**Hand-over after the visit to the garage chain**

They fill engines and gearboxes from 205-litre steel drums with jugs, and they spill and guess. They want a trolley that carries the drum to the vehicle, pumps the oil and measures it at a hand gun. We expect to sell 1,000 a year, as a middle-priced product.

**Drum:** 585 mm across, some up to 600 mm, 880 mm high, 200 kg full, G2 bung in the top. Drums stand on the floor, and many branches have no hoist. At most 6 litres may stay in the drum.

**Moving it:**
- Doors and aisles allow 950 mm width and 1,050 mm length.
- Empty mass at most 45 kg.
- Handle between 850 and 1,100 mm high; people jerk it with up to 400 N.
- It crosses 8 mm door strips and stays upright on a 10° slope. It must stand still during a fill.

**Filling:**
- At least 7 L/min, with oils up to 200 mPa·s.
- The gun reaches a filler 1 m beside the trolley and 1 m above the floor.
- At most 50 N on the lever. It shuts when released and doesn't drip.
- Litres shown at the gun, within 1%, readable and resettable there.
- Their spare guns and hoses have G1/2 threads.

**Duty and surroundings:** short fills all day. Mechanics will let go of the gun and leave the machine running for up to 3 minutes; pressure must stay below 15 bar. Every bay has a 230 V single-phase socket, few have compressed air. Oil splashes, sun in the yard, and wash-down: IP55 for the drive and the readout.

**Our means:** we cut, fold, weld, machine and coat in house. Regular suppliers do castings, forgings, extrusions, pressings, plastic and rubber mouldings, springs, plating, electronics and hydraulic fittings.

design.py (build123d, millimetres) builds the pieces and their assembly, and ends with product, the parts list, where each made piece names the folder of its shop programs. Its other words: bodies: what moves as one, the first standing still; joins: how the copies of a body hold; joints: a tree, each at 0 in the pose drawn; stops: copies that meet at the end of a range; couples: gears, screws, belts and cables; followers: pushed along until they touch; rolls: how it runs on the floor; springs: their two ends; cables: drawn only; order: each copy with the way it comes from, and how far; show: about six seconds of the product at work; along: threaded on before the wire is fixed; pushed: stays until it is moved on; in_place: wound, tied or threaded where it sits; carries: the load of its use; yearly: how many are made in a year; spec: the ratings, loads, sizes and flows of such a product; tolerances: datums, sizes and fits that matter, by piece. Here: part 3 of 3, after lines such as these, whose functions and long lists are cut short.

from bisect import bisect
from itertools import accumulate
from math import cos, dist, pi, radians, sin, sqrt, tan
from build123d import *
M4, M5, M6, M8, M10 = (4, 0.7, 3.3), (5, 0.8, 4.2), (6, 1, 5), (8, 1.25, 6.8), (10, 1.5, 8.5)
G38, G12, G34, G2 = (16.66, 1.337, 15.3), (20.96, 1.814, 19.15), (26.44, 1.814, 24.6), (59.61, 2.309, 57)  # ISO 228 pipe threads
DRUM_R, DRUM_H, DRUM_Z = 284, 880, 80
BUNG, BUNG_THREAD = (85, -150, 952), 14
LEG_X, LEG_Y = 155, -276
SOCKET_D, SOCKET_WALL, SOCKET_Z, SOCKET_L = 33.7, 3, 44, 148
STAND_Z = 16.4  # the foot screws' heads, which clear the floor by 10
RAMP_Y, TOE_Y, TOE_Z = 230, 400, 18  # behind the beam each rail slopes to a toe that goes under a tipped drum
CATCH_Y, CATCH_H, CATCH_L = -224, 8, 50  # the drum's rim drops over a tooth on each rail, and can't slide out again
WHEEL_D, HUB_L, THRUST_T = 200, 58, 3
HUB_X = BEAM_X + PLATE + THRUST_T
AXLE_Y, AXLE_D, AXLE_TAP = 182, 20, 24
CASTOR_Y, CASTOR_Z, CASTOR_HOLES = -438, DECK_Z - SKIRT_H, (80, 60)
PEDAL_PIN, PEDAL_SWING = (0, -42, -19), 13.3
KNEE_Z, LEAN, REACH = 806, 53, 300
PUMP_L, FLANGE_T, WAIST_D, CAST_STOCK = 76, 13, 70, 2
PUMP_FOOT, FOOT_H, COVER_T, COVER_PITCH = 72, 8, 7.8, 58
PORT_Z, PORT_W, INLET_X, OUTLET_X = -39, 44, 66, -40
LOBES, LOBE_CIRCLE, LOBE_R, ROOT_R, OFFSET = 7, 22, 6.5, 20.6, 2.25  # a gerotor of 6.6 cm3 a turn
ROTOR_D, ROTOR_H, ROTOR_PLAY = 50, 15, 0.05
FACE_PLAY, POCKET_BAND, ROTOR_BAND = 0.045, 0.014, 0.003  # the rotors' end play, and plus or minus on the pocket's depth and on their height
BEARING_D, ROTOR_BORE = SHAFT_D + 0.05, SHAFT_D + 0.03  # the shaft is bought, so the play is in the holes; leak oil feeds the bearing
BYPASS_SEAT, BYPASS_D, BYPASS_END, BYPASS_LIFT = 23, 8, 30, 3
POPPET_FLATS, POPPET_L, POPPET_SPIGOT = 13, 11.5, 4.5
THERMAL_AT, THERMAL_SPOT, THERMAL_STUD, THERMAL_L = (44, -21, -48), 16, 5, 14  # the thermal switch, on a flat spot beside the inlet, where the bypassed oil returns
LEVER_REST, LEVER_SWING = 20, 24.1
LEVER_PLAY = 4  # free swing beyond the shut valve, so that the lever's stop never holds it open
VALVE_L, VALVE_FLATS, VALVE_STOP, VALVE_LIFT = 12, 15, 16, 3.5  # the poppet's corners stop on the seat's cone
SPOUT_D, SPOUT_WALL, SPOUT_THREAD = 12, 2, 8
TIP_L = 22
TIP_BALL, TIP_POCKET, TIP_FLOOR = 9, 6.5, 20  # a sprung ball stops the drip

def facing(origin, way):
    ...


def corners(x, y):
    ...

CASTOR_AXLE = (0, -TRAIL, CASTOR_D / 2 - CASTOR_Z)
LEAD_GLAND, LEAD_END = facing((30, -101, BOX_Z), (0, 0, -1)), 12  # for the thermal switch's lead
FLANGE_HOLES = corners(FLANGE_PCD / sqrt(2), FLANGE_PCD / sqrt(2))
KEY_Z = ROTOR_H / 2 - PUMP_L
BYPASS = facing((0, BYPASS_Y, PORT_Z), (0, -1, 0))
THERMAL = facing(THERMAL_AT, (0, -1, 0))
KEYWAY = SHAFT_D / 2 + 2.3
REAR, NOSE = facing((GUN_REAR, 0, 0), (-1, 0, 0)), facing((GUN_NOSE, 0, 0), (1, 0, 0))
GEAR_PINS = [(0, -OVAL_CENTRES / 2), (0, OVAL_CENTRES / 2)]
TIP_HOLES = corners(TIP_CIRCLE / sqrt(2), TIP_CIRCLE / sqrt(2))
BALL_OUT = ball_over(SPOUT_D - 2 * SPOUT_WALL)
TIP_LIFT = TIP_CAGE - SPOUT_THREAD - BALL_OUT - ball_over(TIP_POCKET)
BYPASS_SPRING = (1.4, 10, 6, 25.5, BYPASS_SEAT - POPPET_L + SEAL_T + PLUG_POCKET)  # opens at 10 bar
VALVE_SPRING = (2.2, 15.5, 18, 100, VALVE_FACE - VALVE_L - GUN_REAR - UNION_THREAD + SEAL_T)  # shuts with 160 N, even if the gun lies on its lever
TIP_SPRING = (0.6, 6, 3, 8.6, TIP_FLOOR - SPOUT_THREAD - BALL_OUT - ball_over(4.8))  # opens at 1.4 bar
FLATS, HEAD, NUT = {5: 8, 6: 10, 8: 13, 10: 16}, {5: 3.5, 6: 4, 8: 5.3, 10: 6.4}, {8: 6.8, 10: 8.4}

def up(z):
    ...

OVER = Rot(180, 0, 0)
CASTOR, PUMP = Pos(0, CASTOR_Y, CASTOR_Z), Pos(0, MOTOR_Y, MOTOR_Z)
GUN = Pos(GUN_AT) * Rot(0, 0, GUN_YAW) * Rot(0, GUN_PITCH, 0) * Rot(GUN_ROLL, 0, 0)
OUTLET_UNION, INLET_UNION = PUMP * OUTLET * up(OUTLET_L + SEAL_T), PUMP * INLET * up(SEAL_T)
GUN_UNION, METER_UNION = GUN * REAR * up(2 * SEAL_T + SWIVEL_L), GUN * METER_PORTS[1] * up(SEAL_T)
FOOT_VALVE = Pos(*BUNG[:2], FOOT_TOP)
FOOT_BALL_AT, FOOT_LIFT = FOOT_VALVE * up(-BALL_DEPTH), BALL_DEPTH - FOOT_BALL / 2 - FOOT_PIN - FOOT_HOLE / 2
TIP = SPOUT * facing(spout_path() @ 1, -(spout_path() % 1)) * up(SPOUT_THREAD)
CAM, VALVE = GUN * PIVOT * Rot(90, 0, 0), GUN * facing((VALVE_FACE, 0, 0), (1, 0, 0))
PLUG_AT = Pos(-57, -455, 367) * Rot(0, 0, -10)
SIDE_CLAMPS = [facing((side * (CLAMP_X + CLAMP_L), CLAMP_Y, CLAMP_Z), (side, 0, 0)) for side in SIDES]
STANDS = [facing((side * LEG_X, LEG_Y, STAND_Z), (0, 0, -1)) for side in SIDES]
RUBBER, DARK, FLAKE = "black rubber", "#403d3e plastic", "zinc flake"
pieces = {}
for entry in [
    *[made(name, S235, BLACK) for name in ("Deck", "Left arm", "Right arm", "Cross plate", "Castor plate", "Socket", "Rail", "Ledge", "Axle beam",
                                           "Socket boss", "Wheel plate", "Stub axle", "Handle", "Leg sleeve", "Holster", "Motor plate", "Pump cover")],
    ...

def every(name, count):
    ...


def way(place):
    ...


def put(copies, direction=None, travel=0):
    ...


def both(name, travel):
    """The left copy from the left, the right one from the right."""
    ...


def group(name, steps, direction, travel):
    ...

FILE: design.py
def joint(name, kind, on, place, **more):
    """A joint about or along the z of a place; the body that moves has the joint's name."""
    return {"name": name, "type": kind, "on": on, "moves": name, "at": place.position, "axis": way(place), **more}


def spring(copy, sizes, place, start, end):
    return {"copy": copy, "from": [start, place.position], "to": [end, (place * up(sizes[4])).position]}


def flow(start, end, bar, opened, bore):
    return {"of": "oil", "bar": bar, "in": start.position, "out": end.position, "open": opened, "shut": dict.fromkeys(opened, 0), "bore": bore}


ABOVE, BELOW, FRONT, BACK, LEFT, RIGHT = (0, 0, 1), (0, 0, -1), (0, -1, 0), (0, 1, 0), (-1, 0, 0), (1, 0, 0)

AHEAD, TOP, NEAR = way(GUN * NOSE), way(GUN), way(CAM)
HANDLE_TOP = (0, LEG_Y - REACH * sin(radians(LEAN)), KNEE_Z + REACH * cos(radians(LEAN)))
NUT_RUN, FLOOR_RUN = [360 * mm / M10[1] for mm in (SOCKET_Z - NUT[10] - STAND_Z, STAND_Z - HEAD[10])]
CORD = [((22, -480, 607), ABOVE), ((34, -488, 620), (1, -0.6, -0.3)), ((71, -503, 556), (0.15, 0, -1)), ((68, -500, 532), (-0.5, 0.6, 0.2)),
        ((57, -478, 572), (-0.5, 0.4, 1)), ((13, -456, 607), (-1, 0.1, 0.1)), ((-82, -462, 528), (-0.1, 0, -1)), ((7, -480, 370), (1, -0.1, -0.1)),
        ((94, -485, 471), (0, 0.1, 1)), ((20, -455, 600), (-1, 0, 0.15)), ((-78, -469, 534), (-0.1, 0, -1)), ((12, -490, 385), (1, -0.1, -0.1)),
        ((80, -490, 475), (0, 0.2, 1)), ((16, -456, 593), (-1, 0, 0.1)), ((-75, -461, 525), (-0.1, 0, -1)), ((-62, -457, 460), (0.25, 0.1, -1))]

product = {
    "name": "Mobile electric oil dispenser",
    "yearly": 1000,
    "pieces": pieces,

    "bodies": {
        "frame": ["Deck-1"], "left wheel": ["Wheel centre-1", "Tyre-1"], "right wheel": ["Wheel centre-2", "Tyre-2"],
        "swivel": ["Castor fork-1"], "castor wheel": ["Castor wheel-1", "Castor tyre-1"], "brake": ["Castor pedal-1"],
        "motor": ["Motor shaft-1", "Key-1", "Inner rotor-1"], "outer rotor": ["Outer rotor-1"], "bypass": ["Bypass poppet-1"], "foot ball": ["Foot ball-1"],
        "lever": ["Lever-1", "Cam shaft-1", *every("Cam ring", 2), "Lever screw-1"], "valve": ["Valve poppet-1", "Seat ring-1"],
        "meter": ["Oval gear-1", *every("Magnet", 2)], "second gear": ["Oval gear-2", *every("Magnet", 4)[2:]], "tip ball": ["Tip ball-1"],
        "left clamp": ["Side clamp screw-1"], "right clamp": ["Side clamp screw-2"], "plug": ["Mains plug-1", *every("Plug pin", 2)],
        "left foot": ["Foot screw-1"], "right foot": ["Foot screw-2"], "left nut": ["Foot nut-1"], "right nut": ["Foot nut-2"], "adaptor": ["Bung adaptor-1"],
    },
    "joins": [  # frame and handle are MIG welded, the stub axles from the inner side; the leg sleeves are dressed flush
        *[[a, b, "weld"] for k, arm in ((1, "Left arm-1"), (2, "Right arm-1")) for a, b in (
            (f"Socket-{k}", "Deck-1"), (f"Socket-{k}", "Cross plate-1"), (f"Socket plug-{k}", f"Socket-{k}"), (arm, "Deck-1"), (f"Rail-{k}", f"Socket-{k}"),
            (f"Rail-{k}", "Axle beam-1"), (arm, "Axle beam-1"), (f"Wheel plate-{k}", "Axle beam-1"), (f"Stub axle-{k}", f"Wheel plate-{k}"), (f"Stub axle-{k}", arm),
            (f"Socket boss-{k}", f"Socket-{k}"), (f"Leg sleeve-{k}", "Handle-1"))],
        ["Cross plate-1", "Deck-1", "weld"], ["Ledge-1", "Cross plate-1", "weld"], ["Castor plate-1", "Deck-1", "weld"], ["Holster-1", "Handle-1", "weld"],
        ["Spout-1", "Spout tail-1", "solder"],  # silver brazed
        ["Display-1", "Board-1", "solder"],
        ["Lip seal-1", "Pump body-1", "press"], ["Foot pin-1", "Suction tube-1", "press"],
        ["Inlet boot-1", "Delivery ferrule-2", "press"], ["Outlet boot-1", "Extension ferrule-1", "press"],
        *[[pin, "Meter body-1", "press"] for pin in every("Gear pin", 2)], *[[f"Oval gear-{k // 2 + 1}", f"Magnet-{k + 1}", "stake"] for k in range(4)],
        ["Grip-1", "Gun body-1", "glue"], ["Thumb pad-1", "Gun body-1", "glue"], ["Pane-1", "Upper shell-1", "glue"], ["Cell lid-1", "Upper shell-1", "snap"],
        ["Tip-1", "Spout-1", "glue"], ["Foot valve-1", "Suction tube-1", "glue"],  # screwed on with a sealant that locks the thread
        *[[f"{hose} hose-1", end, "crimp"] for hose, tails in (("Delivery", every("Delivery union", 2)), ("Suction", ["Suction union-1", "Suction tube-1"]),
                                                               ("Extension", ["Extension union-1", "Spout tail-1"])) for end in [*tails, *every(f"{hose} ferrule", 2)]],
    ],
    "joints": [
        *[joint(name, "hinge", "frame", facing((side * (HUB_X + HUB_L / 2), AXLE_Y, WHEEL_D / 2), RIGHT)) for name, side in (("left wheel", -1), ("right wheel", 1))],
        joint("swivel", "hinge", "frame", CASTOR),
        joint("castor wheel", "hinge", "swivel", CASTOR * facing(CASTOR_AXLE, RIGHT)),
        joint("brake", "hinge", "swivel", CASTOR * facing(PEDAL_PIN, RIGHT), range=[0, PEDAL_SWING], holds_by=["Castor pedal-1", "Castor fork-1"]),
        *[joint(name, "screw", "frame", place, pitch=M8[1], range=[0, 36 * 360], comes_out=True) for name, place in zip(("left clamp", "right clamp"), SIDE_CLAMPS)],
        *[entry for side, k in (("left", 1), ("right", 2)) for entry in (
            joint(f"{side} foot", "screw", "frame", STANDS[k - 1], pitch=M10[1], range=[-NUT_RUN, FLOOR_RUN], after={f"{side} nut": NUT_RUN},
                  holds_by=[f"Foot nut-{k}", f"Socket plug-{k}"]),  # the floor is its lower stop, and the nut locks it at any height
            joint(f"{side} nut", "screw", f"{side} foot", STANDS[k - 1], pitch=M10[1], range=[0, NUT_RUN]))],
        joint("adaptor", "screw", "frame", Pos(BUNG), pitch=G2[1], range=[0, 360 * BUNG_THREAD / G2[1]], comes_out=True),
        joint("motor", "hinge", "frame", PUMP),
        joint("plug", "hinge", "frame", facing(CORD[-1][0], RIGHT), slack=True),
        joint("outer rotor", "hinge", "frame", PUMP * Pos(0, OFFSET, KEY_Z)),
        joint("bypass", "slide", "frame", PUMP * BYPASS * up(-BYPASS_SEAT), range=[0, BYPASS_LIFT]),
        joint("foot ball", "slide", "frame", FOOT_BALL_AT, range=[0, FOOT_LIFT], holds_by="load"),
        joint("lever", "hinge", "frame", CAM * OVER, range=[-LEVER_PLAY, LEVER_SWING]),
        joint("valve", "slide", "frame", VALVE * OVER, range=[0, VALVE_LIFT]),
        joint("meter", "hinge", "frame", GUN * Pos(GEAR_PINS[0]), holds_by="load"),
        joint("second gear", "hinge", "frame", GUN * Pos(GEAR_PINS[1])),
        joint("tip ball", "slide", "frame", TIP * up(-SPOUT_THREAD - BALL_OUT) * OVER, range=[0, TIP_LIFT], holds_by="load"),
    ],

    "stops": [
        *[{"joint": "lever", "at": at, "between": ["Lever-1", "Gun body-1"]} for at in (-LEVER_PLAY, LEVER_SWING)],
        {"joint": "valve", "at": 0, "between": ["Valve poppet-1", "Gun body-1"]},
        *[{"joint": f"{side} nut", "at": at, "between": [f"Foot nut-{k}", f"{other}-{k}"]}
          for side, k in (("left", 1), ("right", 2)) for at, other in ((0, "Socket plug"), (NUT_RUN, "Foot screw"))],
        {"joint": "bypass", "at": 0, "between": ["Bypass poppet-1", "Pump body-1"]}, {"joint": "bypass", "at": BYPASS_LIFT, "between": ["Bypass poppet-1", "Bypass plug-1"]},
        {"joint": "foot ball", "at": 0, "between": ["Foot ball-1", "Foot valve-1"]}, {"joint": "foot ball", "at": FOOT_LIFT, "between": ["Foot ball-1", "Foot pin-1"]},
        {"joint": "left clamp", "at": 0, "between": ["Side clamp screw-1", "Drum-1"]}, {"joint": "right clamp", "at": 0, "between": ["Side clamp screw-2", "Drum-1"]},
        {"joint": "tip ball", "at": 0, "between": ["Tip ball-1", "Spout-1"]}, {"joint": "tip ball", "at": TIP_LIFT, "between": ["Tip ball-1", "Tip-1"]},
        {"joint": "adaptor", "at": 0, "between": ["Bung adaptor-1", "Drum-1"]}, {"joint": "brake", "at": PEDAL_SWING, "between": ["Castor pedal-1", "Castor tyre-1"]},
    ],
    "couples": [{"follows": "outer rotor", "drive": "motor", "ratio": (LOBES - 1) / LOBES, "between": ["Outer rotor-1", "Inner rotor-1"]}],
    "followers": [{"joint": "valve", "between": ["Valve poppet-1", "Cam shaft-1"], "toward": -1},
                  {"joint": "second gear", "between": ["Oval gear-2", "Oval gear-1"], "pushed": True}],
    "springs": [spring("Bypass spring-1", BYPASS_SPRING, PUMP * BYPASS * up(POPPET_L - BYPASS_SEAT), "bypass", "frame"),
                spring("Valve spring-1", VALVE_SPRING, VALVE * OVER * up(VALVE_L), "valve", "frame"),
                spring("Tip spring-1", TIP_SPRING, TIP * up(-TIP_FLOOR), "frame", "tip ball")],
    "rolls": {"along": [0, 1, 0], "wheels": [["left wheel", "Tyre-1"], ["right wheel", "Tyre-2"], ["castor wheel", "Castor tyre-1"]]},
    "cables": [{"d": 7, "finish": RUBBER, "through": [*[["frame", spot, heading] for spot, heading in CORD], ["plug", (PLUG_AT * up(64)).position, BELOW]]},
               {"d": 4, "finish": RUBBER, "through": [["frame", (PUMP * THERMAL * up(THERMAL_L)).position, FRONT],
                                                      ["frame", (PUMP * LEAD_GLAND * up(LEAD_END)).position, ABOVE]]}],
    "spec": {
        "volts": 230, "watts": 550, "ip": 55,  # motor, thermal switch and meter; with the gun shut the pump runs on its bypass, and the thermal switch stops a forgotten motor
        "size": [850, 940, 1070], "mates": [["Bung adaptor-1", "G2"], ["Gun body-1", "G1/2"], ["Pump body-1", "G3/4"]],
        "work": [{"drive": "lever", "by": "hand", "out": "valve", "travel": 3, "newtons": 95}],
        "loads": [{"joint": "motor", "newton_metres": 3.8}, {"on": "Handle-1", "newtons": 400, "way": BACK, "at": HANDLE_TOP},
                  *[{"in": copy, "bar": 15} for copy in ("Pump body-1", "Gun body-1", "Meter body-1")]],
        # the rotors, and then the oval gears, carry 8.7 litres a minute from each of these passages to the next
        "flows": [flow(FOOT_VALVE * up(-50), INLET_UNION, 1, {"foot ball": FOOT_LIFT}, 8), flow(OUTLET_UNION, GUN * NOSE, 10, {"lever": LEVER_SWING, "valve": 3.2}, 5),
                  flow(METER_UNION * up(5), TIP * Pos(*TIP_HOLES[0], 1 - TIP_L), 2, {"tip ball": TIP_LIFT}, 4)],
    },
    "tolerances": {
        "Pump body": {"datums": [(0, 2 - PUMP_FOOT / 2, -PUMP_L), (0, BEARING_D / 2, PORT_Z), (*FLANGE_HOLES[0], -FLANGE_T / 2)],
                      "features": [{"at": (0, ROTOR_D / 2, ROTOR_H - PUMP_L), "place": POCKET_BAND}]},
        **{name: {"datums": [(0, y, 0)], "features": [{"at": (0, y, ROTOR_H - FACE_PLAY), "place": ROTOR_BAND}]}
           for name, y in (("Inner rotor", KEYWAY), ("Outer rotor", LOBE_CIRCLE))},
    },
    "carries": [{"on": ["Ledge-1", *every("Rail", 2), "Axle beam-1"], "newtons": 2500}],
    # each hose is crimped on the bench, with its boot or the bung adaptor slid on first; then its unions are screwed in, and the tube goes into the drum
    "order": [
        put("Deck-1"),
        *[step for k, inward in ((1, RIGHT), (2, LEFT))
          for step in group(f"socket {k}", [put(f"Socket-{k}"), put(f"Socket plug-{k}", BELOW, 20), put(f"Socket boss-{k}", inward, 10)], BELOW, 120)],
        put("Cross plate-1", BELOW, 110), put("Ledge-1", BELOW, 40), put("Castor plate-1", BELOW, 20),
        # each arm slides along the beam onto its stub axle; on the wrong side its hole lies 20 too high, and it doesn't go on
        *group("axle", [put("Axle beam-1"), *both("Wheel plate", 20), *both("Stub axle", 60), put("Left arm-1", RIGHT, 20), put("Right arm-1", LEFT, 20)], BELOW, 100),
        put(every("Rail", 2), BELOW, 60),
        *both("Thrust washer", 70), *[put([f"Wheel centre-{k}", f"Tyre-{k}"], side, 70) for k, side in ((1, LEFT), (2, RIGHT))], *both("Wheel washer", 10), *both("Wheel bolt", 25),
        put([f"Castor {name}-1" for name in ("top", "fork", "wheel", "tyre", "pedal")], BELOW, 30),
        *[{"put": [f"Castor bolt-{k + 1}"], "path": [(0, 0, -28), (2 * x, 0, 0)]} for k, (x, y) in enumerate(corners(*CASTOR_HOLES))],
        *[step for k in (1, 2) for step in group(f"foot {k}", [put(f"Foot screw-{k}"), put(f"Foot nut-{k}", ABOVE, 35)], BELOW, 25)],
        *group("handle", [put("Handle-1"), put("Holster-1", RIGHT, 20), put(every("Leg sleeve", 2), BACK, 30)], ABOVE, 140),
        put("Leg screw-1", RIGHT, 20), put("Leg screw-2", LEFT, 20),
        put("Motor plate-1", FRONT, 20), put(every("Plate bolt", 2), BACK, 75), put(every("Plate nut", 2), FRONT, 45),
        *group("motor and pump", [
            put([*[f"{name}-1" for name in ("Motor frame", "Motor foot", "Fan cowl", "Motor shaft", "Terminal box", "Motor switch")], *every("Box screw", 4)]),
            *group("body", [put("Pump body-1"), put("Lip seal-1", ABOVE, 15)], BELOW, 80),
            put(["Pump washer-1", "Pump washer-3"], FRONT, 60), put(["Pump washer-2", "Pump washer-4"], BACK, 60),
            *[{"put": [f"Pump bolt-{k + 1}"], "path": [(0, 0, -26), (0, 2 * y, 0)]} for k, (x, y) in enumerate(FLANGE_HOLES)], put("Key-1", FRONT, 6),
            put("Inner rotor-1", BELOW, 20), put("Outer rotor-1", BELOW, 20), put("Cover ring-1", BELOW, 5), put("Pump cover-1", BELOW, 10), put(every("Cover bolt", 4), BELOW, 20),
            put("Bypass poppet-1", FRONT, 30), put("Bypass spring-1", FRONT, 20), put("Plug seal-1", FRONT, 15), put("Bypass plug-1", FRONT, 20),
            put("Thermal switch-1", FRONT, 20),
            put("Outlet ring-1", LEFT, 5), put("Outlet flange-1", LEFT, 10), put(every("Flange screw", 4), LEFT, 30),
            put("Union seal-1", LEFT, 5), put("Delivery union-1", LEFT, 20), put("Delivery ferrule-1", LEFT, 40),
            put("Inlet seal-1", RIGHT, 5), put("Suction union-1", RIGHT, 20), put("Suction ferrule-1", RIGHT, 40)], FRONT, 30),
        put(["Mains plug-1", *every("Plug pin", 2)], BELOW, 20), {"put": ["Cable tie-1"], "in_place": "tied"},  # the plug comes moulded on the motor's cord
        *[put(every(name, 4)[k:k + 2], side, 40) for name in ("Motor washer", "Motor nut") for k, side in ((0, LEFT), (2, RIGHT))], put(every("Motor bolt", 4), BACK, 30),
        {"put": ["Drum-1"], "path": [(0, 7, 0), (0, 0, CATCH_H + 1), (0, TOE_Y + DRUM_R, 0)]}, *both("Side clamp screw", 50), put("Front clamp screw-1", FRONT, 20),
        *group("dip tube", [put("Foot valve-1"), put("Foot ball-1", ABOVE, 45), *group("tube", [put("Suction tube-1"), put("Foot pin-1", BACK, 25)], ABOVE, 25),
                            put("Suction ferrule-2", ABOVE, 40)], ABOVE, 870),
        put("Bung adaptor-1", ABOVE, 20), {"put": ["Suction hose-1"], "in_place": "threaded"},
        *group("gun", [
            put("Gun body-1"), put("Grip-1", TOP, 20), put("Thumb pad-1", TOP, 10), put("Lever-1", -TOP, 40),
            *group("cam", [put("Cam shaft-1"), put("Cam ring-1", NEAR, 35), put("Cam ring-2", NEAR, 10)], -NEAR, 40), put("Lever screw-1", NEAR, 10),
            *group("poppet", [put("Valve poppet-1"), put("Seat ring-1", AHEAD, 20)], -AHEAD, 115), put("Valve spring-1", -AHEAD, 90),
            put("Union seal-3", -AHEAD, 20), put("Swivel-1", -AHEAD, 20), put("Union seal-2", -AHEAD, 5), put("Delivery union-2", -AHEAD, 20),
            put("Delivery ferrule-2", -AHEAD, 40), put("Inlet boot-1", -AHEAD, 95),
            *group("nipple", [put("Nipple-1"), put("Lock nut-1", -AHEAD, 25), put("Nose ring-1", -AHEAD, 15)], AHEAD, 15), put("Union seal-4", AHEAD, 20),
            *group("meter", [
                put("Meter body-1"), put(every("Gear pin", 2), TOP, 30),
                *[step for k in (1, 2) for step in group(f"gear {k}", [put(f"Oval gear-{k}"), put(every("Magnet", 2 * k)[-2:], TOP, 5)], TOP, 25)],
                put("Meter ring-1", TOP, 5), put("Meter lid-1", TOP, 10), put(every("Lid screw", 4), TOP, 15),
                put("Union seal-5", AHEAD, 5), put("Shell gasket-1", TOP, 35), put("Extension union-1", AHEAD, 20)], AHEAD, 20),
            *group("head", [put("Upper shell-1"), put("Pane-1", TOP, 5), put(every("Button", 2), -TOP, 40),
                            *group("board", [put("Board-1"), put("Display-1", TOP, 10)], -TOP, 35), put(every("Board screw", 4), -TOP, 35)], TOP, 30),
            put(every("Upper screw", 4), -TOP, 50), put("Lower shell-1", -TOP, 30), put(every("Lower screw", 4), -TOP, 25), put("Cell lid-1", TOP, 5),
            put("Extension ferrule-1", AHEAD, 30), put("Extension hose-1", AHEAD, 30), put("Outlet boot-1", AHEAD, 200), put("Extension ferrule-2", AHEAD, 30),
            *group("spout", [put("Spout tail-1"), put("Spout-1", AHEAD, 15),
                             *group("tip", [put("Tip-1"), put("Tip spring-1", way(TIP), 25), put("Tip ball-1", way(TIP), 20)], -way(TIP), 15)], AHEAD, 30)], ABOVE, 120),
        {"put": ["Delivery hose-1"], "in_place": "threaded"},
    ],
    "show": [{"move": {"roll": -300}, "seconds": 1.5}, {"move": {"brake": PEDAL_SWING}, "seconds": 0.5},
             {"move": {"motor": 720, "bypass": BYPASS_LIFT, "foot ball": FOOT_LIFT}, "seconds": 1, "steady": True},
             {"move": {"motor": 1080, "bypass": 0, "lever": LEVER_SWING, "tip ball": TIP_LIFT}, "seconds": 0.5, "steady": True},
             {"move": {"motor": 2520, "meter": 1080}, "seconds": 2, "steady": True}, {"move": {"lever": 0, "tip ball": 0, "foot ball": 0}, "seconds": 0.5}],
}
